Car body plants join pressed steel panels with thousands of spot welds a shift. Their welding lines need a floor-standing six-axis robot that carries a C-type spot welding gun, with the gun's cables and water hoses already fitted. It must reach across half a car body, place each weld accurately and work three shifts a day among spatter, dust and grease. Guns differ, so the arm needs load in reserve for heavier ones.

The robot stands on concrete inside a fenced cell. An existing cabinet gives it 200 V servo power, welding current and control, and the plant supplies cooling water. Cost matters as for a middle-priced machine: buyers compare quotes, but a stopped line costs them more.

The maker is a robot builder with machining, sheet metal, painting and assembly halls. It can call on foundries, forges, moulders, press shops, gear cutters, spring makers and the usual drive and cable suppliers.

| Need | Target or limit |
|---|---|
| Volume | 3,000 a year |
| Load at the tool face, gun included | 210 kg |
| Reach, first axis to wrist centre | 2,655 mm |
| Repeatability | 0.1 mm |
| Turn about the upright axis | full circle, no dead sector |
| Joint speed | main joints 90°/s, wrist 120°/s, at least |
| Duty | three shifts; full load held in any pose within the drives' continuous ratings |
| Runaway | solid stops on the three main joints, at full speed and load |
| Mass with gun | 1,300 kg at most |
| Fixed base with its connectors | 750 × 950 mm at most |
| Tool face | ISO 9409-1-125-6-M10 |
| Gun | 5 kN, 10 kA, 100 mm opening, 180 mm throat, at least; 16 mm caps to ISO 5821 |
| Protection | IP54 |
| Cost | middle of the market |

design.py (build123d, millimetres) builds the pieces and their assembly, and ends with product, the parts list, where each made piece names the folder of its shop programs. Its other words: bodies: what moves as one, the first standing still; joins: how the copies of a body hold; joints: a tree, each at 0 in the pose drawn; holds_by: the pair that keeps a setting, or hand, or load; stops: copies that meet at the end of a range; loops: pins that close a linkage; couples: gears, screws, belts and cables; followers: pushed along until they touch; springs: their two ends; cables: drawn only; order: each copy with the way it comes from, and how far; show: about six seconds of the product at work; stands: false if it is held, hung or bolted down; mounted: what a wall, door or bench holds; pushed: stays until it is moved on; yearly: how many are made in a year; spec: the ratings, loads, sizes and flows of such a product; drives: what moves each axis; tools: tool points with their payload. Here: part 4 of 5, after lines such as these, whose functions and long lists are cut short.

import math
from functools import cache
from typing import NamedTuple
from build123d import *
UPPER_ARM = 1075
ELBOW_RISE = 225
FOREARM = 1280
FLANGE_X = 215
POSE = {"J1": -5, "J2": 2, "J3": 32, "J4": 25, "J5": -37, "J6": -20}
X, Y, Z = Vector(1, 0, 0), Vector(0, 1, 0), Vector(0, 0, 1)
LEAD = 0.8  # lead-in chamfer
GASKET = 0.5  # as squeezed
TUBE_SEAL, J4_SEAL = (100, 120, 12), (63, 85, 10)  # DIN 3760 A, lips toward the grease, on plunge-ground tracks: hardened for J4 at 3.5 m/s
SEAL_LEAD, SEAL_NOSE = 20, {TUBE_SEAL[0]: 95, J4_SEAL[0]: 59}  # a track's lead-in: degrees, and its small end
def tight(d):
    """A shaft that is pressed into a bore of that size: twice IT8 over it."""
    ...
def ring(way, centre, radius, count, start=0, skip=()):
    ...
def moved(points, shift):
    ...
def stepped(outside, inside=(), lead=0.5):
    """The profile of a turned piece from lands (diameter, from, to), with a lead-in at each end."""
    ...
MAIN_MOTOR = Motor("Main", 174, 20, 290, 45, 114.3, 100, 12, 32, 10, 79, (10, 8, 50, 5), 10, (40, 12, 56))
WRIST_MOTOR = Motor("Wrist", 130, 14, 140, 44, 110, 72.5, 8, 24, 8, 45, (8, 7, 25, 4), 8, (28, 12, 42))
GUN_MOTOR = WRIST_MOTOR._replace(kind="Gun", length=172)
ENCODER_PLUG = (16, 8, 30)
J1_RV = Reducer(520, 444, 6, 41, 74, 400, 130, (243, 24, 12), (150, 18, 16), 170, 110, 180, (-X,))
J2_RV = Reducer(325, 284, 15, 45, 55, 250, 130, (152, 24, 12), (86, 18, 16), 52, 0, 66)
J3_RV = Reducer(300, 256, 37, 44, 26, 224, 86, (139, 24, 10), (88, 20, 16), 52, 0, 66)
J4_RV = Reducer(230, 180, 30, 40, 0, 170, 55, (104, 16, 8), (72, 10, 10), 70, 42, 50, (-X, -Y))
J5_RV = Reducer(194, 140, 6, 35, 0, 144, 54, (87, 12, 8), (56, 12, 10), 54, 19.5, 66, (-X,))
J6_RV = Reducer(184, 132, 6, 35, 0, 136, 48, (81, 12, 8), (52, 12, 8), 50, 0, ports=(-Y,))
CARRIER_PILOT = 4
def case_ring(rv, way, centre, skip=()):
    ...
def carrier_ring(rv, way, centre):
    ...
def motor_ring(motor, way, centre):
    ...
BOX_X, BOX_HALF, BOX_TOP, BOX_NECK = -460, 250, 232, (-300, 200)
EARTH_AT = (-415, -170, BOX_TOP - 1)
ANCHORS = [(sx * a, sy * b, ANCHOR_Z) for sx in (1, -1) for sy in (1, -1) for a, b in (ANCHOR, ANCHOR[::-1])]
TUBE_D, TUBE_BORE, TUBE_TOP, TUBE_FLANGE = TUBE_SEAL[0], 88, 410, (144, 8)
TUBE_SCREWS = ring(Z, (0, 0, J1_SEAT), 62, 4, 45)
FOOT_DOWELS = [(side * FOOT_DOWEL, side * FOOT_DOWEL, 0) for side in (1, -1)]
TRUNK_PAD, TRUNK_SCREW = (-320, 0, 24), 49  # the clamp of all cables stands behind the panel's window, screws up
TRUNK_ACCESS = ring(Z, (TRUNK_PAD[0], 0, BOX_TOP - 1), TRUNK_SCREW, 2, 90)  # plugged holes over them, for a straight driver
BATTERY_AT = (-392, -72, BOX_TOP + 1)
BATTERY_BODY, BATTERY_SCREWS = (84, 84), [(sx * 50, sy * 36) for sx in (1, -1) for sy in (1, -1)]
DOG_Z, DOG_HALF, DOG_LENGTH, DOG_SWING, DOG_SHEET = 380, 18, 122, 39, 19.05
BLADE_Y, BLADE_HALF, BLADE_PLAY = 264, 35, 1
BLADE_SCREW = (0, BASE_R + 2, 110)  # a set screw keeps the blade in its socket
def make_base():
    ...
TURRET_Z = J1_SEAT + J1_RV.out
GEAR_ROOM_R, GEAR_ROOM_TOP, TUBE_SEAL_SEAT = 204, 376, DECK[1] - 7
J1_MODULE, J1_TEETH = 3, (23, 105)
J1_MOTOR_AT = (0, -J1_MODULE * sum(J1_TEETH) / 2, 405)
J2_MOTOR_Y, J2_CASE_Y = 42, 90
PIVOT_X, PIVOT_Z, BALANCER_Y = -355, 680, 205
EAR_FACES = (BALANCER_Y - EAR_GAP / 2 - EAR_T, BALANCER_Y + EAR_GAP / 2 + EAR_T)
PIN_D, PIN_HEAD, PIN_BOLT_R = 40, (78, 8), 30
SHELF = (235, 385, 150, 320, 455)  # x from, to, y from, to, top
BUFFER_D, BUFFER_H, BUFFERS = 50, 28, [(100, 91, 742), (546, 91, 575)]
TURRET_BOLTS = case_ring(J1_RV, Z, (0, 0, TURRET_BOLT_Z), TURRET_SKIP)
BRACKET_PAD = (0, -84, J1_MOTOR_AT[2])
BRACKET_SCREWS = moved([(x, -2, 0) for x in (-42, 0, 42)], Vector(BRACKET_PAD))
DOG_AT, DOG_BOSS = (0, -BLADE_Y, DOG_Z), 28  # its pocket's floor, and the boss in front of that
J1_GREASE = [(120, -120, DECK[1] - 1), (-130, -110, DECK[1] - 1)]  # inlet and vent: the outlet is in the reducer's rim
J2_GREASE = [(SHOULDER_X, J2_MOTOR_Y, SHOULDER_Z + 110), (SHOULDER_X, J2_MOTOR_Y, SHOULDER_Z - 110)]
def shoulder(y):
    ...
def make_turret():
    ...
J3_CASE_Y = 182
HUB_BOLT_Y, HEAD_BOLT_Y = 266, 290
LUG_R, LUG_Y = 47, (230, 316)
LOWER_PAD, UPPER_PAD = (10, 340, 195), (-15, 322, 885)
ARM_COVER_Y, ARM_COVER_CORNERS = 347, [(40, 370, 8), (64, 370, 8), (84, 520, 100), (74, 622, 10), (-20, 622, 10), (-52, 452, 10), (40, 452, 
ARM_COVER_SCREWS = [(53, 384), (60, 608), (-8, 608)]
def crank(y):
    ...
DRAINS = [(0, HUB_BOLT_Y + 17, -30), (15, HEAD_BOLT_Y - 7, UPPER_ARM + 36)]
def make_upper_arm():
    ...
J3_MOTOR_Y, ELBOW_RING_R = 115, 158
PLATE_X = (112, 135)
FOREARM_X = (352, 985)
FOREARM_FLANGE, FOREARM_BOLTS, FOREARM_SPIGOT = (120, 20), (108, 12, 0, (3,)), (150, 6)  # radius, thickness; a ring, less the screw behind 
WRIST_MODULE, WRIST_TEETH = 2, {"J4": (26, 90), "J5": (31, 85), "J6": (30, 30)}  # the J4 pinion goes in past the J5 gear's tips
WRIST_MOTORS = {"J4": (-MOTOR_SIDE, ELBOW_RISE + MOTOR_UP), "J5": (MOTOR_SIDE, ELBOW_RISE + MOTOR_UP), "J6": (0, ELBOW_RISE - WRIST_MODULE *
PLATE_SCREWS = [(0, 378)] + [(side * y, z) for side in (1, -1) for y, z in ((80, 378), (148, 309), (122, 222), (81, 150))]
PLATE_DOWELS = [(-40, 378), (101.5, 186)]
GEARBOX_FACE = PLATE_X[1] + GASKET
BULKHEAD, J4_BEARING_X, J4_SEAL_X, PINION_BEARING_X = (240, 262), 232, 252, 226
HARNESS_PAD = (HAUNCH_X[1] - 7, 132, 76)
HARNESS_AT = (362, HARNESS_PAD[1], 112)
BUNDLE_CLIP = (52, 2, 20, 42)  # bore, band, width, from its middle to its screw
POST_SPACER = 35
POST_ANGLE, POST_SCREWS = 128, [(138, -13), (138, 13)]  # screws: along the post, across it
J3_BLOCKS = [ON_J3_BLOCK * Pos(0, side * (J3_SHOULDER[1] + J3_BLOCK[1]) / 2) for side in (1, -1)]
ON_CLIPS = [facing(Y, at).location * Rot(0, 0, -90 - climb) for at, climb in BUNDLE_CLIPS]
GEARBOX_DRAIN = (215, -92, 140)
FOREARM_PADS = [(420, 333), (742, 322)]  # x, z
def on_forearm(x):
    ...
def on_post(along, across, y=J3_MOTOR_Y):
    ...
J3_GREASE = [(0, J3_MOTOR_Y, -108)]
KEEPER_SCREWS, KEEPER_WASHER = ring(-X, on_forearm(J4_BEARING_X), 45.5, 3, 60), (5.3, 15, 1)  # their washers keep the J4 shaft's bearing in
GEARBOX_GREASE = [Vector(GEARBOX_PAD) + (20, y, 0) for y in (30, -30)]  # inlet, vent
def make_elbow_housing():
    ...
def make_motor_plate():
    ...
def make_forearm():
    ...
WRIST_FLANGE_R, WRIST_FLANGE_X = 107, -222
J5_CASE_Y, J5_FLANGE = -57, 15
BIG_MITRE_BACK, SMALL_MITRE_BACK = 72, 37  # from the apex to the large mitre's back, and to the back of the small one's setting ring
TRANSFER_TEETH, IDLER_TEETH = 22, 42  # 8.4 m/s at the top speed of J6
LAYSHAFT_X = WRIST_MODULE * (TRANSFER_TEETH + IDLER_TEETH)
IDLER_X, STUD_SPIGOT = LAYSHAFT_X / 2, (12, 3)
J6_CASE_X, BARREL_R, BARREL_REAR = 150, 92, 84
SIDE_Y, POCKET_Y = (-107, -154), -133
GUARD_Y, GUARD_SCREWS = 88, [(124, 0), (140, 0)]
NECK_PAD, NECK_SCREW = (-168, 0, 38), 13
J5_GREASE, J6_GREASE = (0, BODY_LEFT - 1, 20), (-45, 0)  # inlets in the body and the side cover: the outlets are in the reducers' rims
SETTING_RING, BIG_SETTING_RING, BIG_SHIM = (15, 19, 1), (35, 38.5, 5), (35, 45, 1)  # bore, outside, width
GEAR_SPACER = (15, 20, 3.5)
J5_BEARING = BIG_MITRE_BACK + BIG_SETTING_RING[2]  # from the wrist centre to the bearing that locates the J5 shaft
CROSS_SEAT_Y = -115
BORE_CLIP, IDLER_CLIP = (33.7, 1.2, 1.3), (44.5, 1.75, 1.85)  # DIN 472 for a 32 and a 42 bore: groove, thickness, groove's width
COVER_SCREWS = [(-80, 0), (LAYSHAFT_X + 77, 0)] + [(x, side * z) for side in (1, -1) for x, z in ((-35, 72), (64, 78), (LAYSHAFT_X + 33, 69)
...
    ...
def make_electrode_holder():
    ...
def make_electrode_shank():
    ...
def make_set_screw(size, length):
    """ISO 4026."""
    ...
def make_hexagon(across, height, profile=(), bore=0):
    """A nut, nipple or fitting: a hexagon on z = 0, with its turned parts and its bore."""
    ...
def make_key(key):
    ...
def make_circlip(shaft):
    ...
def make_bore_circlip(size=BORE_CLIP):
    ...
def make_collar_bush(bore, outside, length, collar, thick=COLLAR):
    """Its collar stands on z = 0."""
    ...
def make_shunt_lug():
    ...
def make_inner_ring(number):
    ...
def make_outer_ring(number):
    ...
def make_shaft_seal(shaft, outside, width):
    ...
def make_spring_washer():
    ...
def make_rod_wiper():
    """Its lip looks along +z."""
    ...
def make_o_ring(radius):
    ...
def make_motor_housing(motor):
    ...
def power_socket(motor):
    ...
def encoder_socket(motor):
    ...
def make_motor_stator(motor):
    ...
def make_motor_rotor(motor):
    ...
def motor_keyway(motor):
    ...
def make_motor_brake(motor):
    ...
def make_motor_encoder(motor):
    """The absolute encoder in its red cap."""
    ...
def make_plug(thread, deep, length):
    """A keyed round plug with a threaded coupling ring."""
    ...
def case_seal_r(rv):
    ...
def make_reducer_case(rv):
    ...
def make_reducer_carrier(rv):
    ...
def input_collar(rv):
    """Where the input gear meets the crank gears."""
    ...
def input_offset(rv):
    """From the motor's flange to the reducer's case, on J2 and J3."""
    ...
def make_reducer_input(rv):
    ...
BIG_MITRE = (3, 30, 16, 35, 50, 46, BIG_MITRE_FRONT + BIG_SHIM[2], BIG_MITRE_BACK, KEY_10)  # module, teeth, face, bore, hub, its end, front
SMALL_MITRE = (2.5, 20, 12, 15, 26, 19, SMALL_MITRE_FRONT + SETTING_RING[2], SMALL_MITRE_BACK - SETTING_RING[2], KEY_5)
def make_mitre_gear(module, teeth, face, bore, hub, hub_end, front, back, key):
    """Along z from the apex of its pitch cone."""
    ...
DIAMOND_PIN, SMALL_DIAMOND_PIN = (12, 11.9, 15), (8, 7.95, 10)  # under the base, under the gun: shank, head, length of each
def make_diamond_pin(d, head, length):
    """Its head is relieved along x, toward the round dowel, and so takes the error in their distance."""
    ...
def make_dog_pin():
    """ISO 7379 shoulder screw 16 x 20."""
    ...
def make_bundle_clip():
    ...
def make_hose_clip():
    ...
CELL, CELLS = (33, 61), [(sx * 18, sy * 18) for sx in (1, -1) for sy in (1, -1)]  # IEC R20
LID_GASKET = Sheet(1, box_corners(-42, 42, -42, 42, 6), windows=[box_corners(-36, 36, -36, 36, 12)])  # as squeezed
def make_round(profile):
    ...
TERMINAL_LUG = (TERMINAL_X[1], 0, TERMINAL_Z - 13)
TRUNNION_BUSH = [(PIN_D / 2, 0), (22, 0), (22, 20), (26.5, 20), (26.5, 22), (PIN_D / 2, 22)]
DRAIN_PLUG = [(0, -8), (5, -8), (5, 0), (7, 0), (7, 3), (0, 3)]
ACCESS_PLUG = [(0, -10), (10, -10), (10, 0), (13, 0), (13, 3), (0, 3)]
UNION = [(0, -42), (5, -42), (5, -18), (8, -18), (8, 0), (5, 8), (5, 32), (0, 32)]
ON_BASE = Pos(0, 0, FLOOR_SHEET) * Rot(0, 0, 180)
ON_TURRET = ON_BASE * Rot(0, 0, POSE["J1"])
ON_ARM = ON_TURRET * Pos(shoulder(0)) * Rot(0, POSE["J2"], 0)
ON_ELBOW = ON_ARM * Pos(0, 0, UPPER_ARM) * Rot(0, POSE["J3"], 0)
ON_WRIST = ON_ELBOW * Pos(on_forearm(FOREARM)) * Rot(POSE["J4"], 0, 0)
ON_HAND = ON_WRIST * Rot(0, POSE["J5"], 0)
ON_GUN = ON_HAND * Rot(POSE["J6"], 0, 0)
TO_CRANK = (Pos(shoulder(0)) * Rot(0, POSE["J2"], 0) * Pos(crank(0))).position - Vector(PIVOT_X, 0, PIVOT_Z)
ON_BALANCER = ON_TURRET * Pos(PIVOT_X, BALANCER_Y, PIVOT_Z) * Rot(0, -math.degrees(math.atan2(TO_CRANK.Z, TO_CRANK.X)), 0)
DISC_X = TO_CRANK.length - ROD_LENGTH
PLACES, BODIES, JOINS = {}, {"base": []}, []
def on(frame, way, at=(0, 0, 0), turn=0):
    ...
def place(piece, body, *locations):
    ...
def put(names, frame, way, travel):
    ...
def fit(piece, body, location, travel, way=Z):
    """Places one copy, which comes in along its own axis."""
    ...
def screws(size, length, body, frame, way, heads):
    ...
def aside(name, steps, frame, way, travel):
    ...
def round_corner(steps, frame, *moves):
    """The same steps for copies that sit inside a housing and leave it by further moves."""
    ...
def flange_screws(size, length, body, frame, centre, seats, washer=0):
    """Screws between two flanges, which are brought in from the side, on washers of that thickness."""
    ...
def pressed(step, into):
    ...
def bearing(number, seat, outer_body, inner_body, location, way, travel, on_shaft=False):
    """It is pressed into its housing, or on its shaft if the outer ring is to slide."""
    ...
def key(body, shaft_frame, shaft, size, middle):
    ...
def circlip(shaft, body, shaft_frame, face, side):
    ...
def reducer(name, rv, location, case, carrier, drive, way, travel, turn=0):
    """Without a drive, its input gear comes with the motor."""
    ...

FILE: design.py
def motor(name, size, body, location, turn=0, pinion=None, end_screw=0, rv=None):
    """With its pinion, or the input gear of that reducer, drawn on to its shaft by the end screw."""
    kind, rotor, shaft, main = size.kind, f"{name} rotor", location * Rot(0, 0, turn), size is MAIN_MOTOR
    parts = [copy for part in ("housing", "stator", "brake", "encoder") for copy in place(f"{kind} motor {part}", body, location)] + place(f"{kind} motor rotor", rotor, shaft)
    steps = [{"put": parts}, fit(f"{kind} motor O-ring", body, location * Pos(0, 0, CORD / 2 - SQUEEZED), 90), key(rotor, shaft, *motor_keyway(size))]
    if pinion:
        end = pinion.blank.outside[-1][2]
        steps += [fit(f"{name} pinion", rotor, shaft, 80), fit(f"{kind} pinion washer", rotor, shaft * Pos(0, 0, end), 10), screws(size.end_screw, end_screw, rotor, shaft, Z, [(0, 0, end + 3)])]
    if rv:
        steps += [fit(f"{name} reducer input", rotor, shaft * Pos(0, 0, input_offset(rv)), 80), screws(size.end_screw, end_screw, rotor, shaft, Z, [(0, 0, input_offset(rv) + input_collar(rv)[1])])]
    plugs = [fit("Main power plug" if main else "Power plug", body, on(location, X, power_socket(size)), 14), fit("Encoder plug", body, on(location, X, encoder_socket(size)), 10)]
    return [*aside(f"{name} motor", steps, location, -Z, 140), screws(size.bolt, 35 if main else 25, body, location, -Z, motor_ring(size, Z, (0, 0, -size.flange))), *round_corner(plugs, location, Z * -120)]


def clamp(name, body, kind="Clamp half", size=CLAMP, screw=80):
    middle = CLAMPS[name]
    return [fit(kind, body, middle * Rot(0, 0, 180), 10, -Y), fit(kind, body, middle, 10, Y), screws(8, screw, body, middle, Y, clamp_holes(size).at)]


def clamp_on(frame, way, at, along, size=CLAMP):
    """The middle of a clamp that stands on a face; its z runs along the cable."""
    return frame * Plane(Vector(at) + way * size[1], way.cross(along), along).location


def meshed(angle, teeth, other, toward):
    """The angle of a gear that meshes with one at that angle, and lies in that direction from it."""
    return toward + 180 + 180 / other - (angle - toward) * teeth / other


CARRIER_TURN = {"J1": POSE["J1"], "J2": POSE["J2"], "J3": -POSE["J3"], "J4": POSE["J4"], "J5": -POSE["J5"], "J6": POSE["J6"]}
BIG_HALF, SMALL_HALF = 180 / BIG_MITRE[1], 180 / SMALL_MITRE[1]
SHAFT_TURN = {"J4": POSE["J4"] + BIG_HALF, "J5": POSE["J4"] + BIG_HALF, "J6": POSE["J4"] + SMALL_HALF}
SHAFTS = {name: on(ON_ELBOW, X, on_forearm(0), turn) for name, turn in SHAFT_TURN.items()}
IDLER_TURN = meshed(POSE["J5"], TRANSFER_TEETH, IDLER_TEETH, 0)
LAY_TURN = meshed(IDLER_TURN, IDLER_TEETH, TRANSFER_TEETH, 0)
ON_CROSS, ON_IDLER, ON_LAY = on(ON_WRIST, -Y), on(ON_HAND, -Y, (IDLER_X, 0, 0), IDLER_TURN), on(ON_HAND, -Y, (LAYSHAFT_X, 0, 0), LAY_TURN)
ON_J6_INPUT = on(ON_HAND, X, (LAYSHAFT_X, 0, 0), SMALL_HALF - LAY_TURN)
MOTORS = {"J1": on(ON_TURRET, -Z, J1_MOTOR_AT), "J2": on(ON_TURRET, Y, shoulder(J2_MOTOR_Y), 90), "J3": on(ON_ELBOW, Y, (0, J3_MOTOR_Y, 0)),
          **{name: on(ON_ELBOW, X, (PLATE_X[0], *at), {"J4": 180, "J5": -90, "J6": 180}[name]) for name, at in WRIST_MOTORS.items()}, "Gun": on(ON_GUN, -Z, (ELECTRODE_X, 0, ACTUATOR_Z[2]), 90)}
PANEL_X = BOX_X - PANEL_GASKET.thickness
ON_PANEL = on(ON_BASE, -X, (PANEL_X, 0, PANEL_Z))
ON_BATTERY = on(ON_BASE, Z, BATTERY_AT, 90)
ON_CELLS = ON_BATTERY * Pos(0, 0, 4)
ON_SHELF, ON_LOWER_PAD, ON_UPPER_PAD = ON_TURRET * Pos(0, 0, SHELF[4]), on(ON_ARM, Y, LOWER_PAD), on(ON_ARM, Y, UPPER_PAD)
ON_POST = ON_ELBOW * Plane(on_post(0, 0, J3_MOTOR_Y - POST_SPACER - BRACKET_SHEET), on_post(0, -1, 0), Y).location
ON_STANDOFF = ON_ELBOW * Plane((FOREARM_PADS[0][0], -STANDOFF_FOOT, FOREARM_PADS[0][1]), -Y, Z).location
ON_GUIDE = on(ON_WRIST, X, (WRIST_FLANGE_X, GUIDE_FOOT, 0))
ON_HARNESS = ON_ELBOW * Plane((*HARNESS_PAD[:2], HARNESS_FOOT), Z, X).location
ON_DOG, ON_BRACKET = on(ON_TURRET, -Y, DOG_AT), ON_TURRET * Pos(0, TRUNK_FOOT, BRACKET_PAD[2]) * Rot(0, 0, 90)
ON_ROD = ON_BALANCER * Plane((TO_CRANK.length, 0, 0), -Z, X).location
LUGS = {"flange": on(ON_GUN, -Z, TERMINAL_LUG), "electrode": on(ON_GUN, -X, Vector(HOLDER_LUG) + X * ELECTRODE_X, 90)}
CLAMPS = {
    "base": clamp_on(ON_BASE, Z, TRUNK_PAD, X, TRUNK_CLAMP),
    "trunk": clamp_on(ON_BRACKET, X, (LEG_OUTSIDE, 0, TRUNK_HEIGHT), Z, TRUNK_CLAMP),
    "turret": clamp_on(ON_SHELF, -Z, (*TURRET_CLAMP, 0), Y),
    **{f"{height} {cable}": clamp_on(pad, Z, (*at, BRACKET_SHEET), -Y) for height, pad, pair in (("lower", ON_LOWER_PAD, LOWER_CLAMPS), ("upper", ON_UPPER_PAD, UPPER_CLAMPS))
       for cable, at in zip(("bundle", "harness"), pair)},
    "elbow": clamp_on(ON_ELBOW, -Z, Vector(HARNESS_AT) + Z * CLAMP[1], -Y),
    "post": clamp_on(ON_POST, Z, (0, POST_CLAMP, BRACKET_SHEET), -X),
    "standoff": clamp_on(ON_STANDOFF, X, (LEG_OUTSIDE, *STANDOFF_CLAMP[::-1]), (-Z).rotate(Axis.X, STANDOFF_TILT)),
    "guide": clamp_on(ON_GUIDE, X, (LEG_OUTSIDE, *GUIDE_CLAMP[::-1]), Z),
    "gun": clamp_on(ON_GUN, -X, GUN_CLAMP, -Y),
}


def wrist_motor(name, end_screw):
    (y, z), teeth = WRIST_MOTORS[name], WRIST_TEETH[name]
    pinion = meshed(SHAFT_TURN[name], teeth[1], teeth[0], math.degrees(math.atan2(z - ELBOW_RISE, y)))
    housing = (on(ON_ELBOW, X).inverse() * MOTORS[name]).orientation.Z
    return motor(name, WRIST_MOTOR, "forearm", MOTORS[name], pinion - housing, PINIONS[name], end_screw)


def setting_ring(size, body, frame):
    """The ring behind a mitre gear, which goes on before the key."""
    piece, back, travel = ("Large shim", BIG_MITRE[7], 62) if size == "Large" else ("Setting ring", SMALL_MITRE[7], 26)
    return fit(piece, body, frame * Pos(0, 0, back), travel, -Z)


def mitre(size, body, frame):
    """A mitre gear, whose body lies along the frame's z, the ring in front of it, and its circlip."""
    shaft, front, filler = (35, BIG_MITRE_FRONT, "Large shim") if size == "Large" else (15, SMALL_MITRE_FRONT, "Setting ring")
    past = front - 10  # the nose of the shaft inside
    return [fit(f"{size} mitre gear", body, frame, 62 if size == "Large" else 26, -Z), fit(filler, body, frame * Pos(0, 0, front), past, -Z), {**circlip(shaft, body, frame, front, -1), "travel": past}]


def gun_side(piece, half=GUN_HALF, travel=20):
    return [fit(piece, "flange", on(ON_GUN, -Y, (0, y, 0)), travel, way) for y, way in ((half + GUN_SHEET, -Z), (-half, Z))]


def gun_screws(length, points):
    return [screws(10, length, "flange", ON_GUN, way, [Vector(x, 0, z) + way * (GUN_HALF + GUN_SHEET) for x, z in points]) for way in (Y, -Y)]


def bushed_screws(size, length, way, seats):
    bushes = place(f"Insulating bush M{size}", "flange", *[on(ON_GUN, way, at) for at in seats])
    washers = place(f"Heavy washer M{size}", "flange", *[on(ON_GUN, way, at) for at in moved(seats, way * COLLAR)])
    return [put(bushes, ON_GUN, way, length), put(washers, ON_GUN, way, length), screws(size, length, "flange", ON_GUN, way, moved(seats, way * (COLLAR + HEAVY_WASHERS[size][2])))]


def electrode(body, way, z, seat, half):
    """Water tube, shank and cap, and the two hose fittings of their seat."""
    mouth = Vector(ELECTRODE_X, 0, z)
    tube = pressed(fit("Water tube", body, on(ON_GUN, way, mouth - way * TUBE_SEAT), TUBE_SEAT + 2), seat)
    shank = pressed(fit("Electrode shank", body, on(ON_GUN, way, mouth), 90), seat)
    return [tube, shank, pressed(fit("Electrode cap", body, on(ON_GUN, way, mouth + way * SHANK_FREE), 10), shank["put"][0]),
            *[fit("Hose fitting", body, on(ON_GUN, side, mouth - way * depth + side * half), 10) for side, depth in ((Y, FEED_PORT), (-Y, RETURN_PORT))]]

def sprung_washers(body, frame, way, seats):
    return [put(place(piece, body, *[on(frame, way, at) for at in moved(seats, way * rise)]), frame, way, 25) for piece, rise in (("Heavy washer M10", 0), ("Spring washer M10", HEAVY_WASHERS[10][2]))]


def shunt_lug(body):
    return [fit("Shunt lug", body, LUGS[body], 10), *sprung_washers(body, LUGS[body], Z, [(0, 0, SHUNT_T)]), screws(10, 35, body, LUGS[body], Z, [(0, 0, SHUNT_T + WASHER_STACK)])]


def link_bolts():
    """Each goes through both links, with washers under head and nut."""
    left, right = ([Vector(x, 0, z) + way * (FIXED_HALF + GUN_SHEET) for x, z in LINK_SCREWS] for way in (Y, -Y))
    return [*sprung_washers("flange", ON_GUN, Y, left), screws(10, 90, "flange", ON_GUN, Y, moved(left, Y * WASHER_STACK)), *sprung_washers("flange", ON_GUN, -Y, right),
            put(place("Nut M10", "flange", *[on(ON_GUN, -Y, at) for at in moved(right, -Y * WASHER_STACK)]), ON_GUN, -Y, 25)]


BASE_STEPS = [
    {"put": place("Floor plate", "base", Location())},
    *[pressed(fit(piece, "base", ON_BASE * Pos(at) * Pos(0, 0, -15) * Rot(0, 0, 45), 20), "Floor plate-1") for piece, at in zip(("Foot dowel", "Diamond pin"), FOOT_DOWELS)],
    fit("Base", "base", ON_BASE, 30),
    fit("Stop blade", "base", on(ON_BASE, -Y, (0, BLADE_Y + DOG_SHEET, 0)), 270, Y),
    fit("Set screw", "base", on(ON_BASE, Y, (0, BLADE_Y + DOG_SHEET + 20, BLADE_SCREW[2])), 24),
    put(place("Anchor washer", "base", *[ON_BASE * Pos(at) for at in ANCHORS]), ON_BASE, Z, 240),
    screws(20, 50, "base", ON_BASE, Z, moved(ANCHORS, Z * 3)),
    fit("Earth washer", "base", ON_BASE * Pos(EARTH_AT), 10),
    screws(8, 12, "base", ON_BASE, Z, moved([EARTH_AT], Z * 1.6)),
    *aside("cable tube", [{"put": place("Cable tube", "base", ON_BASE)}, fit("Tube O-ring", "base", ON_BASE * Pos(0, 0, TUBE_SEAL_Z + CORD_GROOVE / 2), 15, -Z),
                          *[pressed(fit("Cable bush", "base", on(ON_BASE, way, (0, 0, z)), 15), "Cable tube-1") for way, z in ((Z, TUBE_TOP), (-Z, TUBE_FOOT))]], ON_BASE, Z, 120),
    screws(6, 16, "base", ON_BASE, Z, moved(TUBE_SCREWS, Z * TUBE_FLANGE[1])),
    *reducer("J1", J1_RV, on(ON_TURRET, -Z, (0, 0, TURRET_Z)), "turret", "base", "centre gear", -Z, 280),
    screws(16, 130, "base", ON_BASE, Z, carrier_ring(J1_RV, Z, (0, 0, TURRET_Z - 22))),
    fit("Centre gear", "centre gear", ON_TURRET, 100),
    screws(8, 40, "centre gear", ON_TURRET, Z, CENTRE_SCREWS),
    fit("Turret", "turret", ON_TURRET, 140),
    screws(12, 45, "turret", ON_TURRET, Z, TURRET_BOLTS),
    pressed(fit("Tube seal", "turret", on(ON_TURRET, -Z, (0, 0, TUBE_SEAL_SEAT + TUBE_SEAL[2])), 25, -Z), "Turret-1"),
    *motor("J1", MAIN_MOTOR, "turret", MOTORS["J1"], -meshed(0, J1_TEETH[1], J1_TEETH[0], -90), J1_PINION, 25),
    fit("Trunk bracket", "turret", ON_BRACKET, 20),
    screws(8, 20, "turret", ON_TURRET, Z, moved(BRACKET_SCREWS, Z * BRACKET_SHEET)),
    fit("Stop dog", "dog", ON_DOG * Pos(0, 0, 0.4), 30),
    fit("Dog pin", "turret", ON_DOG, 45),
    *[fit(piece, "turret", on(ON_TURRET, way, at), 40) for piece, way, at in (
        ("Grease nipple", Z, J1_GREASE[0]), ("Drain plug", Z, J1_GREASE[1]), ("Grease nipple", -Y, J2_GREASE[0]), ("Drain plug", -Y, J2_GREASE[1]))],
]
SHOULDER_STEPS = [
    *reducer("J2", J2_RV, on(ON_TURRET, Y, shoulder(J2_CASE_Y)), "turret", "upper arm", None, Z, 120),
    screws(12, 65, "turret", ON_TURRET, Y, case_ring(J2_RV, Y, shoulder(J2_CASE_Y + J2_RV.flange))),
    *aside("balancer", [
        {"put": place("Balancer cover", "balancer", ON_BALANCER)},
        pressed(fit("Guide bush", "balancer", on(ON_BALANCER, X, (COVER_NOSE, 0, 0)), 110), "Balancer cover-1"),
        pressed(fit("Rod wiper", "balancer", on(ON_BALANCER, X, (COVER_NOSE + WIPER_FACE - WIPER_W, 0, 0)), 110, -Z), "Guide bush-1"),
        *[pressed(fit("Guide liner", "balancer", on(ON_BALANCER, X, (COVER_NOSE + x, 0, 0)), 110, -Z), "Guide bush-1") for x in (WIPER_FACE - WIPER_W - LINER[2], -BUSH_LENGTH)],
        fit("Balancer rod", "rod", ON_ROD, 500),
        pressed(fit("Eye bush", "rod", on(ON_ROD, Y, (0, -EYE[1] / 2, 0)), 45), "Balancer rod-1"),
        *[fit(f"{which} spring", "balancer", on(ON_BALANCER, -X, (SPRING_SEAT, 0, 0)), 470) for which in ("Inner", "Middle", "Outer")],
        fit("Spring disc", "rod", on(ON_BALANCER, X, (DISC_X, 0, 0)), 60, -Z),
        fit("Rod nut", "rod", on(ON_BALANCER, -X, (DISC_X - CUP[1], 0, 0)), 40),
        fit("Balancer shell", "balancer", ON_BALANCER, 480, -X),
        screws(16, 45, "balancer", ON_BALANCER, X, block_bolts(SHELL_X[1] + 19)),
        *[pressed(fit("Trunnion bush", "balancer", on(ON_BALANCER, way, way * (TRUNNION - 20)), 25), "Balancer shell-1") for way in (Y, -Y)],
        fit("Breather", "balancer", on(ON_BALANCER, -Y, SHELL_PLUG), 12),
        fit("Port cover", "balancer", on(ON_BALANCER, -X, (SHELL_X[0], 0, 0)), 10),
        screws(6, 12, "balancer", ON_BALANCER, -X, moved(PORT_SCREWS, -X * COVER_SHEET)),
    ], ON_TURRET, -X, 560),
    *[step for way, y in zip((-Y, Y), EAR_FACES) for step in (
        fit("Pivot pin", "turret", on(ON_TURRET, way, (PIVOT_X, y, PIVOT_Z)), 65),
        fit("Grease nipple", "turret", on(ON_TURRET, way, Vector(PIVOT_X, y, PIVOT_Z) + way * PIN_HEAD[1]), 15),
        screws(6, 20, "turret", ON_TURRET, way, ring(way, Vector(PIVOT_X, y, PIVOT_Z) + way * PIN_HEAD[1], PIN_BOLT_R, 4, 45)))],
    fit("Upper arm", "upper arm", ON_ARM, 200, Y),
    screws(16, 70, "upper arm", ON_ARM, Y, carrier_ring(J2_RV, Y, (0, HUB_BOLT_Y, 0))),
    *[fit("Drain plug", "upper arm", on(ON_ARM, Y, at), 40) for at in DRAINS],
    *aside("crank pin", [{"put": place("Crank pin", "upper arm", on(ON_ARM, Y, crank(LUG_Y[1])))}, fit("Drain plug", "upper arm", on(ON_ARM, -Y, crank(CRANK_PIN_END)), 15),
                         fit("Grease nipple", "upper arm", on(ON_ARM, Y, crank(LUG_Y[1] + PIN_HEAD[1])), 15)], ON_ARM, Y, 150),
    screws(6, 20, "upper arm", ON_ARM, Y, ring(Y, crank(LUG_Y[1] + PIN_HEAD[1]), PIN_BOLT_R, 4, 45)),
    *motor("J2", MAIN_MOTOR, "turret", MOTORS["J2"], end_screw=45, rv=J2_RV),
    *[fit("Buffer", "turret", ON_TURRET * Pos(at), 20) for at in BUFFERS],
    fit("Arm cover", "upper arm", on(ON_ARM, Y, (0, ARM_COVER_Y, 0)), 10),
    screws(6, 12, "upper arm", ON_ARM, Y, [(x, ARM_COVER_Y + COVER_SHEET, z) for x, z in ARM_COVER_SCREWS]),
]
ELBOW_STEPS = [
    *aside("elbow", [
        {"put": place("Elbow housing", "forearm", ON_ELBOW)},
        *reducer("J3", J3_RV, on(ON_ELBOW, Y, (0, J3_CASE_Y, 0)), "forearm", "upper arm", None, Z, 80),
        screws(10, 60, "forearm", ON_ELBOW, Y, case_ring(J3_RV, Y, (0, J3_CASE_Y + J3_RV.flange, 0))),
        bearing(6911, "Elbow housing-1", "forearm", "J4 shaft", SHAFTS["J4"] * Pos(0, 0, J4_BEARING_X), -Z, 120),
        put(place("Keeper washer", "forearm", *[on(ON_ELBOW, -X, at) for at in KEEPER_SCREWS]), ON_ELBOW, -X, 120),
        {**screws(5, 12, "forearm", ON_ELBOW, -X, moved(KEEPER_SCREWS, -X * KEEPER_WASHER[2])), "travel": 120},
        bearing(6807, "Elbow housing-1", "forearm", "J4 rotor", on(ON_ELBOW, X, (PINION_BEARING_X, *WRIST_MOTORS["J4"])), -Z, 120),
        pressed(fit("J4 shaft seal", "forearm", on(SHAFTS["J4"], -Z, (0, 0, J4_SEAL_X + J4_SEAL[2])), 110, -Z), "Elbow housing-1"),
        *[fit("Grease nipple", "forearm", on(ON_ELBOW, way, at), 20) for way, at in ((-Y, J3_GREASE[0]), (Z, GEARBOX_GREASE[0]))],
        *[fit("Drain plug", "forearm", on(ON_ELBOW, way, at), 20) for way, at in ((Z, GEARBOX_GREASE[1]), (-Y, GEARBOX_DRAIN))],
        *[pressed(fit("Plate dowel", "forearm", on(ON_ELBOW, -X, (GEARBOX_FACE + 10, *at)), 15), "Elbow housing-1") for at in PLATE_DOWELS],
        *[step for block in J3_BLOCKS for step in (fit("Stop block", "forearm", ON_ELBOW * block, 80), screws(8, 25, "forearm", ON_ELBOW * block, Z, STOP_BLOCK.holes[0].at))],
    ], ON_ELBOW, -Y, 120),
    screws(16, 45, "upper arm", ON_ARM, Y, carrier_ring(J3_RV, Y, (0, HEAD_BOLT_Y, UPPER_ARM))),
    *motor("J3", MAIN_MOTOR, "forearm", MOTORS["J3"], end_screw=65, rv=J3_RV),
    fit("Forearm", "forearm", ON_ELBOW, 30, X),
    *flange_screws(12, 40, "forearm", ON_ELBOW, on_forearm(0), ring(X, on_forearm(FOREARM_X[0] + FOREARM_FLANGE[1]), *FOREARM_BOLTS), 2.5),  # 40 kN each
    *aside("J4 shaft", [{"put": place("J4 rear shaft", "J4 shaft", SHAFTS["J4"])}, pressed(fit("J4 front shaft", "J4 shaft", SHAFTS["J4"], 40), "J4 rear shaft-1"),
                        key("J4 shaft", SHAFTS["J4"], *J4_FRONT.keyways[0])], ON_ELBOW, X, 820),
    *round_corner([key("J4 shaft", SHAFTS["J4"], *J4_REAR.keyways[0])], ON_ELBOW, X * -120),
    fit("J4 gear", "J4 shaft", SHAFTS["J4"], 100, -Z),
    circlip(55, "J4 shaft", SHAFTS["J4"], J4_GEAR_X[0], -1),
    *reducer("J4", J4_RV, on(ON_ELBOW, X, on_forearm(FOREARM_X[1])), "forearm", "wrist", "J4 shaft", Z, 60, SHAFT_TURN["J4"]),
    screws(8, 60, "forearm", ON_ELBOW, X, case_ring(J4_RV, X, on_forearm(FOREARM_X[1] + J4_RV.flange))),
]
WRIST_STEPS = [
    *aside("wrist", [
        {"put": place("Wrist body", "wrist", ON_WRIST)},
        fit("Grease nipple", "wrist", on(ON_WRIST, Y, J5_GREASE), 20),
        fit("Neck plate", "wrist", ON_WRIST * Pos(NECK_PAD), 80),
        screws(5, 12, "wrist", ON_WRIST, Z, ring(Z, Vector(NECK_PAD) + Z * COVER_SHEET, NECK_SCREW, 2, 90)),
        bearing(3807, "Wrist body-1", "wrist", "J5 shaft", SHAFTS["J5"] * Pos(0, 0, FOREARM - J5_BEARING - 10), -Z, 200),
        fit("Thrust sleeve", "wrist", on(ON_WRIST, X), 185, -Z),
        *aside("inner shafts", [
            {"put": place("J6 front shaft", "J6 shaft", SHAFTS["J6"])},
            bearing(6902, "J6 front shaft-1", "J5 shaft", "J6 shaft", SHAFTS["J6"] * Pos(0, 0, J6_JOINT), -Z, 45, True),
            pressed(fit("J6 rear shaft", "J6 shaft", SHAFTS["J6"], 35, -Z), "J6 front shaft-1"),
            fit("J5 rear shaft", "J5 shaft", SHAFTS["J5"], 620, -Z),
            pressed(fit("J5 front shaft", "J5 shaft", SHAFTS["J5"], 580), "J5 rear shaft-1"),
            bearing(6902, "J6 front shaft-1", "J5 shaft", "J6 shaft", SHAFTS["J5"] * Pos(0, 0, FOREARM - NOSE_BEARING), Z, 40, True),
        ], ON_ELBOW, -X, 250),
        *round_corner([fit("Large setting ring", "J5 shaft", SHAFTS["J5"] * Pos(0, 0, FOREARM - J5_BEARING), 70)], ON_WRIST, Y * -120),
        *round_corner([key("J5 shaft", SHAFTS["J5"], *J5_FRONT.keyways[0])], ON_WRIST, X * 65, Y * -120),
        *round_corner(mitre("Large", "J5 shaft", on(SHAFTS["J5"], -Z, (0, 0, FOREARM))), ON_WRIST, Y * -150),
        *round_corner([setting_ring("Small", "J6 shaft", on(SHAFTS["J6"], -Z, (0, 0, FOREARM)))], ON_WRIST, Y * -150),
        *round_corner([key("J6 shaft", SHAFTS["J6"], *J6_FRONT.keyways[0])], ON_WRIST, X * 25, Y * -120),
        *round_corner(mitre("Small", "J6 shaft", on(SHAFTS["J6"], -Z, (0, 0, FOREARM))), ON_WRIST, Y * -150),
    ], ON_ELBOW, X, 950),
    *flange_screws(10, 35, "wrist", ON_WRIST, (0, 0, 0), carrier_ring(J4_RV, X, (WRIST_FLANGE_X, 0, 0))),
    *aside("J5 drive", [
        *reducer("J5", J5_RV, on(ON_WRIST, -Y, (0, J5_CASE_Y, 0)), "wrist", "hand", "J5 input", Z, 0)[0]["steps"],
        setting_ring("Large", "J5 input", ON_CROSS),
        *round_corner([key("J5 input", ON_CROSS, 35, KEY_10, BIG_MITRE_KEY)], ON_CROSS, Z * -40),
        *mitre("Large", "J5 input", ON_CROSS),
        fit("Cross shaft", "cross shaft", ON_CROSS, 100),
        bearing(6902, "Cross shaft-1", "J5 input", "cross shaft", ON_CROSS * Pos(0, 0, SMALL_MITRE_BACK), -Z, 40, True),
        setting_ring("Small", "cross shaft", ON_CROSS),
        key("cross shaft", ON_CROSS, *CROSS_SHAFT.keyways[0]),
        *mitre("Small", "cross shaft", ON_CROSS),
    ], ON_WRIST, -Y, 60),
    screws(8, 50, "wrist", ON_WRIST, -Y, case_ring(J5_RV, -Y, (0, J5_CASE_Y - J5_RV.flange, 0))),
    *round_corner([fit("Tilting housing", "hand", ON_HAND, CARRIER_PILOT + 1, -Y)], ON_HAND, X * 3.2, Y * -220),
    screws(10, 25, "hand", ON_HAND, -Y, carrier_ring(J5_RV, -Y, (0, POCKET_Y + 11, 0))),
    *aside("layshaft", [{"put": place("Cross shaft", "layshaft", ON_LAY)}, bearing(6902, "Cross shaft-2", "hand", "layshaft", ON_LAY * Pos(0, 0, SMALL_MITRE_BACK), -Z, 40, True)], ON_LAY, Z, 150),
    *[step for body, frame in (("cross shaft", ON_CROSS), ("layshaft", ON_LAY)) for step in (
        bearing(6002, "Tilting housing-1", "hand", body, frame * Pos(0, 0, -CROSS_SEAT_Y), Z, 40), fit("Bore circlip", "hand", frame * Pos(0, 0, 9 - CROSS_SEAT_Y), 30),
        fit("Gear spacer", body, frame * Pos(0, 0, 9 - CROSS_SEAT_Y), 30), *round_corner([key(body, frame, *CROSS_SHAFT.keyways[1])], frame, Z * 40),
        fit("Transfer gear", body, frame, 30), circlip(15, body, frame, TRANSFER_Y[1], 1))],
    fit("Idler stud", "hand", ON_IDLER, 30),
    screws(8, 20, "hand", ON_IDLER, Z, [(0, 0, STUD_SCREW_Y)]),
    *aside("idler", [{"put": place("Idler gear", "idler", ON_IDLER)}, bearing(6004, "Idler gear-1", "idler", "hand", ON_IDLER * Pos(0, 0, IDLER_Y[0]), Z, 20),
                     fit("Idler circlip", "idler", ON_IDLER * Pos(0, 0, IDLER_Y[1]), 10)], ON_IDLER, Z, 25),
    circlip(20, "hand", ON_IDLER, IDLER_Y[1], 1),
    fit("Wrist gasket", "hand", on(ON_HAND, -Y, (0, SIDE_Y[1], 0)), 10),
    fit("Wrist cover", "hand", on(ON_HAND, -Y, (0, SIDE_Y[1] - GASKET, 0)), 10),
    screws(5, 12, "hand", ON_HAND, -Y, [(x, SIDE_Y[1] - GASKET - SIDE_COVER.thickness, z) for x, z in COVER_SCREWS]),
    fit("Grease nipple", "hand", on(ON_HAND, -Y, (0, SIDE_Y[1] - GASKET, 0)) * Pos(*J6_GREASE, SIDE_COVER.thickness), 10),
    *round_corner([setting_ring("Small", "layshaft", ON_LAY)], ON_HAND, X * 120),
    *round_corner([key("layshaft", ON_LAY, *CROSS_SHAFT.keyways[0])], ON_HAND, Y * 26, X * 100),
    *round_corner(mitre("Small", "layshaft", ON_LAY), ON_HAND, X * 120),
    *aside("J6 drive", [
        *reducer("J6", J6_RV, on(ON_HAND, X, (J6_CASE_X, 0, 0)), "hand", "flange", "J6 input", Z, 0, SMALL_HALF - LAY_TURN)[0]["steps"],
        setting_ring("Small", "J6 input", ON_J6_INPUT),
        key("J6 input", ON_J6_INPUT, *CROSS_SHAFT.keyways[0]),
        *mitre("Small", "J6 input", ON_J6_INPUT),
    ], ON_HAND, X, 80),
    screws(8, 50, "hand", ON_HAND, X, case_ring(J6_RV, X, (J6_CASE_X + J6_RV.flange, 0, 0))),
    fit("Tool flange", "flange", on(ON_GUN, X), 20),
    screws(8, 20, "flange", ON_GUN, X, carrier_ring(J6_RV, X, (FLANGE_X - 9, 0, 0))),
    fit("Wrist guard", "hand", on(ON_HAND, Y, (0, GUARD_Y, 0)), 10),
    screws(6, 12, "hand", ON_HAND, Y, [(x, GUARD_Y + PANEL_SHEET, z) for x, z in GUARD_SCREWS]),
    bearing(6807, "J5 rear shaft-1", "J4 shaft", "J5 shaft", SHAFTS["J4"] * Pos(0, 0, J4_END), -Z, 90, True),
    fit("Large setting ring", "J5 shaft", SHAFTS["J5"] * Pos(0, 0, J5_GEAR_X[1]), 80, -Z),
    key("J5 shaft", SHAFTS["J5"], *J5_REAR.keyways[0]),
    fit("J5 gear", "J5 shaft", SHAFTS["J5"], 70, -Z),
    circlip(35, "J5 shaft", SHAFTS["J5"], J5_GEAR_X[0], -1),
    key("J6 shaft", SHAFTS["J6"], *J6_REAR.keyways[0]),
    fit("J6 gear", "J6 shaft", SHAFTS["J6"], 35, -Z),
    circlip(15, "J6 shaft", SHAFTS["J6"], J6_GEAR_X[0], -1),
    fit("Gear case gasket", "forearm", on(ON_ELBOW, X, (PLATE_X[1], 0, 0)), 15, -Z),
    *aside("motor plate", [{"put": place("Motor plate", "forearm", ON_ELBOW)}, bearing(6002, "Motor plate-1", "forearm", "J6 shaft", SHAFTS["J6"] * Pos(0, 0, PLATE_X[1] - 9), Z, 15)], ON_ELBOW, -X, 15),
    screws(8, 25, "forearm", ON_ELBOW, -X, [(PLATE_X[0] + 9, y, z) for y, z in PLATE_SCREWS]),
    *wrist_motor("J6", 20), *wrist_motor("J4", 100), *wrist_motor("J5", 55),
]

GUN_STEPS = [
    *[fit("Dowel", "flange", on(ON_GUN, X) * Pos(at), 15) for at in tool_ring(FLANGE_X - 10, 2, 90)],
    fit("Flange insulator", "flange", on(ON_GUN, X), 30),
    fit("Gun adapter", "flange", ON_GUN, 20, X),
    *bushed_screws(10, 45, X, ring(X, (ADAPTER_X[0] + ADAPTER_DISC, 0, 0), TOOL_BOLT_R, 6)),
    *[pressed(fit(piece, "flange", on(ON_GUN, X, (ADAPTER_X[1] - 10, *at), 90), 15), "Gun adapter-1") for piece, at in zip(("Plate dowel", "Small diamond pin"), DISC_DOWELS)],
    *aside("gun", [
        {"put": place("Gun back plate", "flange", ON_GUN)},
        fit("Mounting disc", "flange", on(ON_GUN, X, (ADAPTER_X[1], 0, 0)), 10, -Z),
        screws(12, 25, "flange", ON_GUN, X, BACK_PLATE.holes[0].at),
        fit("Arm shim", "flange", on(ON_GUN, X, (BACK_X[1], 0, 0)), 10),
        fit("Fixed arm", "flange", ON_GUN, 10, X),
        *bushed_screws(12, 60, -X, [(BACK_X[0], y, z) for y, z in FIXED_SCREWS]),
        *[step for way in (Y, -Y) for at in [Vector(CLIP_AT[0], 0, CLIP_AT[1]) + way * FIXED_HALF] for step in (
            fit("Hose clip", "flange", on(ON_GUN, way, at), 10), screws(6, 12, "flange", ON_GUN, way, [at + way * 2]))],
        fit("Horn", "flange", ON_GUN, 10, -Z),
        fit("Horn plate", "flange", on(ON_GUN, -Z, (0, 0, HORN_Z[0])), 10),
        screws(12, 80, "flange", ON_GUN, -Z, moved(HORN.holes[0].at, -Z * HORN_PLATE.thickness)),
        *electrode("flange", Z, HORN_Z[1], "Horn-1", FIXED_HALF),
        *gun_side("Gun side plate"), *gun_screws(30, EDGE_SCREWS),
        fit("Transformer", "flange", ON_GUN, 280),
        *gun_screws(30, TRANSFORMER_SCREWS),
        *gun_side("Arm link", FIXED_HALF, 10), *link_bolts(), *shunt_lug("flange"),
        *aside("actuator", [
            {"put": place("Actuator housing", "flange", ON_GUN) + place("Actuator rod", "electrode", ON_GUN * Pos(ELECTRODE_X, 0, 0)) + place("Actuator screw", "Gun rotor", MOTORS["Gun"])},
            pressed(fit("Electrode holder", "electrode", ON_GUN * Pos(ELECTRODE_X, 0, 0), 35, -Z), "Actuator rod-1"),
            *electrode("electrode", -Z, HOLDER_Z, "Electrode holder-1", 13), *shunt_lug("electrode"),
        ], ON_GUN, X, 130),
        *gun_screws(30, UPPER_SCREWS),
        *[fit(piece, "flange", on(ON_GUN, way, Vector(x, 0, z) + way * y), 10)
          for piece, y in (("Arm spacer", FIXED_HALF), ("Insulating washer", FIXED_HALF + SPACER_LENGTH)) for way in (Y, -Y) for x, z in SPACER_SCREWS],
        *gun_side("Gun tie plate"), *gun_screws(30, LOWER_SCREWS),
        *[step for way in (Y, -Y) for step in bushed_screws(10, 75, way, [Vector(x, 0, z) + way * (GUN_HALF + GUN_SHEET) for x, z in SPACER_SCREWS])],
        *motor("Gun", GUN_MOTOR, "flange", MOTORS["Gun"]),
    ], ON_GUN, X, 30),
    screws(10, 30, "flange", ON_GUN, X, [(GUN_X, y, z) for y, z in DISC_SCREWS]),
]
DRESS_STEPS = [
    put(place("Post spacer", "forearm", *[on(ON_ELBOW, -Y, on_post(*at)) for at in POST_SCREWS]), ON_POST, Y, 200),
    fit("Elbow post", "forearm", ON_POST, 200, Y),
    *round_corner([screws(8, 55, "forearm", ON_POST, -Z, [(x, y, 0) for x, y, _ in POST.holes])], ON_ELBOW, X * -150),
    *[step for piece, body, frame, sheet in (("Turret clamp plate", "turret", ON_SHELF, TURRET_PLATE), ("Lower clamp plate", "upper arm", ON_LOWER_PAD, LOWER_PLATE),
                                             ("Upper clamp plate", "upper arm", ON_UPPER_PAD, UPPER_PLATE))
      for step in (fit(piece, body, frame, 10), screws(10, 25, body, frame, Z, [(x, y, BRACKET_SHEET) for x, y, _ in sheet.holes]))],
    fit("Harness bracket", "forearm", ON_HARNESS, 60, -Y),
    screws(8, 20, "forearm", ON_HARNESS, Z, [(x, y, BRACKET_SHEET) for x, y, _ in HARNESS_BRACKET.holes]),
    *clamp("elbow", "forearm"),
    *[step for clip in ON_CLIPS for step in (fit("Bundle clip", "forearm", ON_ELBOW * clip, 60), screws(6, 10, "forearm", ON_ELBOW * clip, Z, [(BUNDLE_CLIP[3], 0, 0)]))],
    fit("Forearm standoff", "forearm", ON_STANDOFF, 10),
    screws(8, 20, "forearm", ON_STANDOFF, Z, [(x, y, BRACKET_SHEET) for x, y, _ in STANDOFF.holes]),
    fit("Guide bracket", "wrist", ON_GUIDE, 60, X),
    screws(6, 20, "wrist", ON_GUIDE, Z, [(x, y, BRACKET_SHEET) for x, y, _ in GUIDE_BRACKET.holes]),
    *clamp("turret", "turret"), *[step for name in ("lower bundle", "lower harness", "upper bundle", "upper harness") for step in clamp(name, "upper arm")],
    *clamp("post", "forearm"), *clamp("standoff", "forearm", "Guide half"), *clamp("guide", "wrist", "Guide half"), *clamp("gun", "flange"),
]
# The leads are laid before their clamps are closed, and the panel shuts the base last
HARNESS_STEPS = [
    *clamp("trunk", "turret", "Trunk clamp half", TRUNK_CLAMP, 110),
    *round_corner([fit("Trunk clamp half", "base", CLAMPS["base"] * Rot(0, 0, turn), lift, way) for turn, lift, way in ((180, 30, -Y), (0, 10, Y))], ON_BASE, X * -170),
    {**screws(8, 110, "base", CLAMPS["base"], Y, clamp_holes(TRUNK_CLAMP).at), "travel": 230},
    *[fit("Access plug", "base", ON_BASE * Pos(at), 15) for at in TRUNK_ACCESS],
    fit("Panel gasket", "base", on(ON_BASE, -X, (BOX_X, 0, PANEL_Z)), 30),
    *aside("panel", [{"put": place("Connector panel", "base", ON_PANEL)},
                     *[step for at in UNIONS for step in (fit("Water union", "base", ON_PANEL * Pos(*at, PANEL_SHEET), 45), fit("Union nut", "base", on(ON_PANEL, -Z, (*at, 0)), 45))]], ON_PANEL, Z, 50),
    screws(6, 16, "base", ON_PANEL, Z, [(x, y, PANEL_SHEET) for x, y, _ in PANEL_GASKET.holes]),
    *[fit("Panel socket", "base", ON_PANEL * Pos(y, 0, PANEL_SHEET), 30) for y in SOCKETS.values()],
    screws(4, 10, "base", ON_PANEL, Z, [(x, y, PANEL_SHEET + 4) for x, y, _ in PANEL.taps]),
    fit("Battery case", "base", ON_BATTERY, 70),
    screws(4, 16, "base", ON_CELLS, Z, [(x, y, 0) for x, y in BATTERY_SCREWS]),
    put(place("D cell", "base", *[ON_CELLS * Pos(x, y, -CELL[1]) for x, y in CELLS]), ON_CELLS, Z, 70),
    fit("Lid gasket", "base", ON_CELLS, 10),
    fit("Battery lid", "base", ON_CELLS * Pos(0, 0, LID_GASKET.thickness), 10),
    screws(4, 16, "base", ON_CELLS, Z, [(0, 0, LID_GASKET.thickness + 4)]),
]


def copies(piece, shape):
    return [location * shape for location in PLACES[piece]]


if __name__ == "__main__":
    assembly = Compound(children=[
        *copies("Base", make_base()),  # Base
        *copies("Turret", make_turret()),  # Turret
        *copies("Upper arm", make_upper_arm()),  # Upper arm
        *copies("Elbow housing", make_elbow_housing()),  # Elbow housing
        *copies("Wrist body", make_wrist_body()),  # Wrist body
        *copies("Balancer shell", make_balancer_shell()),  # Balancer shell
        *copies("Balancer cover", make_balancer_cover()),  # Balancer cover
        *copies("Tilting housing", make_tilting_housing()),  # Tilting housing
        *copies("Gun adapter", make_gun_adapter()),  # Gun adapter
        *copies("Spring disc", make_spring_disc()),  # Spring disc
        *copies("Cable tube", make_cable_tube()),  # Cable tube
        *copies("Forearm", make_forearm()),  # Forearm
        *copies("Motor plate", make_motor_plate()),  # Motor plate
        *copies("Centre gear", make_centre_gear()),  # Centre gear
        *copies("J1 pinion", make_j1_pinion()),  # J1 pinion
        *copies("J4 pinion", make_j4_pinion()),  # J4 pinion
        *copies("J5 pinion", make_j5_pinion()),  # J5 pinion
        *copies("J6 pinion", make_j6_pinion()),  # J6 pinion
        *copies("J4 gear", make_j4_gear()),  # J4 gear
        *copies("J5 gear", make_j5_gear()),  # J5 gear
        *copies("J6 gear", make_j6_gear()),  # J6 gear
        *copies("Transfer gear", make_transfer_gear()),  # Transfer gear
        *copies("J4 rear shaft", make_j4_rear_shaft()),  # J4 rear shaft
        *copies("J4 front shaft", make_j4_front_shaft()),  # J4 front shaft
        *copies("J5 rear shaft", make_j5_rear_shaft()),  # J5 rear shaft
        *copies("J5 front shaft", make_j5_front_shaft()),  # J5 front shaft
        *copies("J6 rear shaft", make_j6_rear_shaft()),  # J6 rear shaft
        *copies("J6 front shaft", make_j6_front_shaft()),  # J6 front shaft
        *copies("Cross shaft", make_cross_shaft()),  # Cross shaft
        *copies("Balancer rod", make_balancer_rod()),  # Balancer rod
        *copies("Tool flange", make_tool_flange()),  # Tool flange
        *copies("Pivot pin", make_pivot_pin()),  # Pivot pin
        *copies("Crank pin", make_crank_pin()),  # Crank pin
        *copies("Guide bush", make_guide_bush()),  # Guide bush
        *copies("Thrust sleeve", make_thrust_sleeve()),  # Thrust sleeve
        *copies("Outer spring", make_outer_spring()),  # Outer spring
        *copies("Middle spring", make_middle_spring()),  # Middle spring
        *copies("Inner spring", make_inner_spring()),  # Inner spring
        *copies("Turret clamp plate", make_turret_clamp_plate()),  # Turret clamp plate
        *copies("Lower clamp plate", make_lower_clamp_plate()),  # Lower clamp plate
        *copies("Upper clamp plate", make_upper_clamp_plate()),  # Upper clamp plate
        *copies("Elbow post", make_elbow_post()),  # Elbow post
        *copies("Forearm standoff", make_forearm_standoff()),  # Forearm standoff
        *copies("Port cover", make_port_cover()),  # Port cover
        *copies("Floor plate", make_floor_plate()),  # Floor plate
        *copies("Guide bracket", make_guide_bracket()),  # Guide bracket
        *copies("Harness bracket", make_harness_bracket()),  # Harness bracket
        *copies("Wrist cover", make_wrist_cover()),  # Wrist cover
        *copies("Connector panel", make_connector_panel()),  # Connector panel
        *copies("Wrist guard", make_wrist_guard()),  # Wrist guard
        *copies("Clamp half", make_clamp_half()),  # Clamp half
        *copies("Guide half", make_guide_half()),  # Guide half
        *copies("Gun side plate", make_gun_side_plate()),  # Gun side plate
        *copies("Fixed arm", make_fixed_arm()),  # Fixed arm
        *copies("Gun tie plate", make_gun_tie_plate()),  # Gun tie plate
        *copies("Gun back plate", make_gun_back_plate()),  # Gun back plate
        *copies("Horn", make_horn()),  # Horn
        *copies("Electrode holder", make_electrode_holder()),  # Electrode holder
        *copies("Electrode shank", make_electrode_shank()),  # Electrode shank
        *copies("Arm link", make_arm_link()),  # Arm link
        *copies("Panel gasket", make_panel_gasket()),  # Panel gasket
        *copies("Gear case gasket", make_gear_case_gasket()),  # Gear case gasket
        *copies("Wrist gasket", make_wrist_gasket()),  # Wrist gasket
        *copies("Flange insulator", make_flange_insulator()),  # Flange insulator
        *copies("Arm shim", make_arm_shim()),  # Arm shim
        *copies("Arm spacer", make_arm_spacer()),  # Arm spacer
        *copies("Idler gear", make_idler_gear()),  # Idler gear
        *copies("Idler stud", make_idler_stud()),  # Idler stud
        *copies("Stop dog", make_stop_dog()),  # Stop dog
        *copies("Stop blade", make_stop_blade()),  # Stop blade
        *copies("Stop block", make_stop_block()),  # Stop block
        *copies("Trunk bracket", make_trunk_bracket()),  # Trunk bracket
        *copies("Trunk clamp half", make_trunk_clamp_half()),  # Trunk clamp half
        *copies("Arm cover", make_arm_cover()),  # Arm cover
        *copies("Neck plate", make_neck_plate()),  # Neck plate
        *copies("Mounting disc", make_mounting_disc()),  # Mounting disc
        *copies("Horn plate", make_horn_plate()),  # Horn plate
        *copies("J1 reducer case", make_reducer_case(J1_RV)),  # J1 reducer case
        *copies("J1 reducer carrier", make_reducer_carrier(J1_RV)),  # J1 reducer carrier
        *copies("J1 reducer input", make_reducer_input(J1_RV)),  # J1 reducer input
        *copies("J1 O-ring", make_o_ring(case_seal_r(J1_RV))),  # J1 O-ring
        *copies("J2 reducer case", make_reducer_case(J2_RV)),  # J2 reducer case
        *copies("J2 reducer carrier", make_reducer_carrier(J2_RV)),  # J2 reducer carrier
        *copies("J2 reducer input", make_reducer_input(J2_RV)),  # J2 reducer input
        *copies("J2 O-ring", make_o_ring(case_seal_r(J2_RV))),  # J2 O-ring
        *copies("J3 reducer case", make_reducer_case(J3_RV)),  # J3 reducer case
        *copies("J3 reducer carrier", make_reducer_carrier(J3_RV)),  # J3 reducer carrier
        *copies("J3 reducer input", make_reducer_input(J3_RV)),  # J3 reducer input
        *copies("J3 O-ring", make_o_ring(case_seal_r(J3_RV))),  # J3 O-ring
        *copies("J4 reducer case", make_reducer_case(J4_RV)),  # J4 reducer case
        *copies("J4 reducer carrier", make_reducer_carrier(J4_RV)),  # J4 reducer carrier
        *copies("J4 reducer input", make_reducer_input(J4_RV)),  # J4 reducer input
        *copies("J4 O-ring", make_o_ring(case_seal_r(J4_RV))),  # J4 O-ring
        *copies("J5 reducer case", make_reducer_case(J5_RV)),  # J5 reducer case
        *copies("J5 reducer carrier", make_reducer_carrier(J5_RV)),  # J5 reducer carrier
        *copies("J5 reducer input", make_reducer_input(J5_RV)),  # J5 reducer input
        *copies("J5 O-ring", make_o_ring(case_seal_r(J5_RV))),  # J5 O-ring
        *copies("J6 reducer case", make_reducer_case(J6_RV)),  # J6 reducer case
        *copies("J6 reducer carrier", make_reducer_carrier(J6_RV)),  # J6 reducer carrier
        *copies("J6 reducer input", make_reducer_input(J6_RV)),  # J6 reducer input
        *copies("J6 O-ring", make_o_ring(case_seal_r(J6_RV))),  # J6 O-ring
        *copies("Main motor housing", make_motor_housing(MAIN_MOTOR)),  # Main motor housing
        *copies("Main motor stator", make_motor_stator(MAIN_MOTOR)),  # Main motor stator
        *copies("Main motor brake", make_motor_brake(MAIN_MOTOR)),  # Main motor brake
        *copies("Main motor rotor", make_motor_rotor(MAIN_MOTOR)),  # Main motor rotor
        *copies("Main motor encoder", make_motor_encoder(MAIN_MOTOR)),  # Main motor encoder
        *copies("Main motor O-ring", make_o_ring(MAIN_MOTOR.pilot / 2 + 4)),  # Main motor O-ring
        *copies("Wrist motor housing", make_motor_housing(WRIST_MOTOR)),  # Wrist motor housing
        *copies("Wrist motor stator", make_motor_stator(WRIST_MOTOR)),  # Wrist motor stator
        *copies("Wrist motor brake", make_motor_brake(WRIST_MOTOR)),  # Wrist motor brake
        *copies("Wrist motor rotor", make_motor_rotor(WRIST_MOTOR)),  # Wrist motor rotor
        *copies("Wrist motor encoder", make_motor_encoder(WRIST_MOTOR)),  # Wrist motor encoder
        *copies("Wrist motor O-ring", make_o_ring(WRIST_MOTOR.pilot / 2 + 4)),  # Wrist motor O-ring
        *copies("Gun motor housing", make_motor_housing(GUN_MOTOR)),  # Gun motor housing
        *copies("Gun motor stator", make_motor_stator(GUN_MOTOR)),  # Gun motor stator
        *copies("Gun motor brake", make_motor_brake(GUN_MOTOR)),  # Gun motor brake
        *copies("Gun motor rotor", make_motor_rotor(GUN_MOTOR)),  # Gun motor rotor
        *copies("Gun motor encoder", make_motor_encoder(GUN_MOTOR)),  # Gun motor encoder
        *copies("Gun motor O-ring", make_o_ring(GUN_MOTOR.pilot / 2 + 4)),  # Gun motor O-ring
        *copies("Main pinion washer", make_sleeve(10.5, 44, 3)),  # Main pinion washer
        *copies("Wrist pinion washer", make_sleeve(8.4, 34, 3)),  # Wrist pinion washer
        *copies("Power plug", make_plug(*WRIST_MOTOR.plug)),  # Power plug
        *copies("Main power plug", make_plug(*MAIN_MOTOR.plug)),  # Main power plug
        *copies("Encoder plug", make_plug(*ENCODER_PLUG)),  # Encoder plug
        *copies("Large mitre gear", make_mitre_gear(*BIG_MITRE)),  # Large mitre gear
        *copies("Small mitre gear", make_mitre_gear(*SMALL_MITRE)),  # Small mitre gear
        *copies("Bearing 6002 inner ring", make_inner_ring(6002)),  # Bearing 6002 inner ring
        *copies("Bearing 6002 outer ring", make_outer_ring(6002)),  # Bearing 6002 outer ring
        *copies("Bearing 6004 inner ring", make_inner_ring(6004)),  # Bearing 6004 inner ring
        *copies("Bearing 6004 outer ring", make_outer_ring(6004)),  # Bearing 6004 outer ring
        *copies("Bearing 6902 inner ring", make_inner_ring(6902)),  # Bearing 6902 inner ring
        *copies("Bearing 6902 outer ring", make_outer_ring(6902)),  # Bearing 6902 outer ring
        *copies("Bearing 6807 inner ring", make_inner_ring(6807)),  # Bearing 6807 inner ring
        *copies("Bearing 6807 outer ring", make_outer_ring(6807)),  # Bearing 6807 outer ring
        *copies("Bearing 3807 inner ring", make_inner_ring(3807)),  # Bearing 3807 inner ring
        *copies("Bearing 3807 outer ring", make_outer_ring(3807)),  # Bearing 3807 outer ring
        *copies("Bearing 6911 inner ring", make_inner_ring(6911)),  # Bearing 6911 inner ring
        *copies("Bearing 6911 outer ring", make_outer_ring(6911)),  # Bearing 6911 outer ring
        *copies("Key 10x8x50", make_key(MAIN_MOTOR.key)),  # Key 10x8x50
        *copies("Key 8x7x25", make_key(WRIST_MOTOR.key)),  # Key 8x7x25
        *copies("Key 10x8x25", make_key(KEY_10)),  # Key 10x8x25
        *copies("Key 5x5x20", make_key(KEY_5)),  # Key 5x5x20
        *copies("Circlip 15", make_circlip(15)),  # Circlip 15
        *copies("Circlip 20", make_circlip(20)),  # Circlip 20
        *copies("Circlip 35", make_circlip(35)),  # Circlip 35
        *copies("Circlip 55", make_circlip(55)),  # Circlip 55
        *copies("Bore circlip", make_bore_circlip()),  # Bore circlip
        *copies("Idler circlip", make_bore_circlip(IDLER_CLIP)),  # Idler circlip
        *copies("Keeper washer", make_sleeve(*KEEPER_WASHER)),  # Keeper washer
        *copies("Setting ring", make_sleeve(*SETTING_RING)),  # Setting ring
        *copies("Large setting ring", make_sleeve(*BIG_SETTING_RING)),  # Large setting ring
        *copies("Large shim", make_sleeve(*BIG_SHIM)),  # Large shim
        *copies("Gear spacer", make_sleeve(*GEAR_SPACER)),  # Gear spacer
        *copies("Face O-ring 360", make_o_ring(J1_RV.face_seal)),  # Face O-ring 360
        *copies("Face O-ring 132", make_o_ring(J2_RV.face_seal)),  # Face O-ring 132
        *copies("Face O-ring 100", make_o_ring(J4_RV.face_seal)),  # Face O-ring 100
        *copies("Tube O-ring", make_o_ring(TUBE_D / 2 - SQUEEZED + CORD / 2)),  # Tube O-ring
        *copies("Cable bush", make_collar_bush(TUBE_BORE - 4, tight(TUBE_BORE), 12, SEAL_NOSE[TUBE_D] - 1, 3)),  # Cable bush
        *copies("Breather", make_hexagon(10, 8, DRAIN_PLUG)),  # Breather
        *copies("Water union", make_hexagon(22, 8, UNION, 8)),  # Water union
        *copies("Union nut", make_hexagon(24, 8, bore=16)),  # Union nut
        *copies("Water tube", make_sleeve(*WATER_TUBE)),  # Water tube
        *copies("Shunt lug", make_shunt_lug()),  # Shunt lug
        *copies("Insulating bush M10", make_collar_bush(10.2, 13.3, 9, 28)),  # Insulating bush M10
        *copies("Insulating bush M12", make_collar_bush(12.2, 15.3, 25, 33)),  # Insulating bush M12
        *copies("Insulating washer", make_sleeve(10.5, SPACER_D + 2, SPACER_WASHER)),  # Insulating washer
        *copies("Heavy washer M10", make_sleeve(*HEAVY_WASHERS[10])),  # Heavy washer M10
        *copies("Heavy washer M12", make_sleeve(*HEAVY_WASHERS[12])),  # Heavy washer M12
        *copies("Spring washer M10", make_spring_washer()),  # Spring washer M10
        *copies("Nut M10", make_hexagon(16, 8.4, bore=10)),  # Nut M10
        *copies("Washer M12", make_sleeve(13, 24, 2.5)),  # Washer M12
        *copies("Foot dowel", make_round(stepped([(12, 0, 30)], lead=1.2))),  # Foot dowel
        *copies("Diamond pin", make_diamond_pin(*DIAMOND_PIN)),  # Diamond pin
        *copies("Small diamond pin", make_diamond_pin(*SMALL_DIAMOND_PIN)),  # Small diamond pin
        *copies("Access plug", make_hexagon(19, 9, ACCESS_PLUG)),  # Access plug
        *copies("Dog pin", make_dog_pin()),  # Dog pin
        *copies("Set screw", make_set_screw(10, 20)),  # Set screw
        *copies("Hose clip", make_hose_clip()),  # Hose clip
        *copies("Bundle clip", make_bundle_clip()),  # Bundle clip
        *copies("Plate dowel", make_round(stepped([(8, 0, 20)], lead=LEAD))),  # Plate dowel
        *copies("Earth washer", make_sleeve(8.4, 16, 1.6)),  # Earth washer
        *copies("Tube seal", make_shaft_seal(*TUBE_SEAL)),  # Tube seal
        *copies("J4 shaft seal", make_shaft_seal(*J4_SEAL)),  # J4 shaft seal

        *copies("Eye bush", make_sleeve(PIN_D, 44, EYE[1])),  # Eye bush
        *copies("Guide liner", make_sleeve(*LINER)),  # Guide liner
        *copies("Rod wiper", make_rod_wiper()),  # Rod wiper
        *copies("Trunnion bush", make_round(TRUNNION_BUSH)),  # Trunnion bush
        *copies("Post spacer", make_sleeve(8.4, 20, POST_SPACER)),  # Post spacer
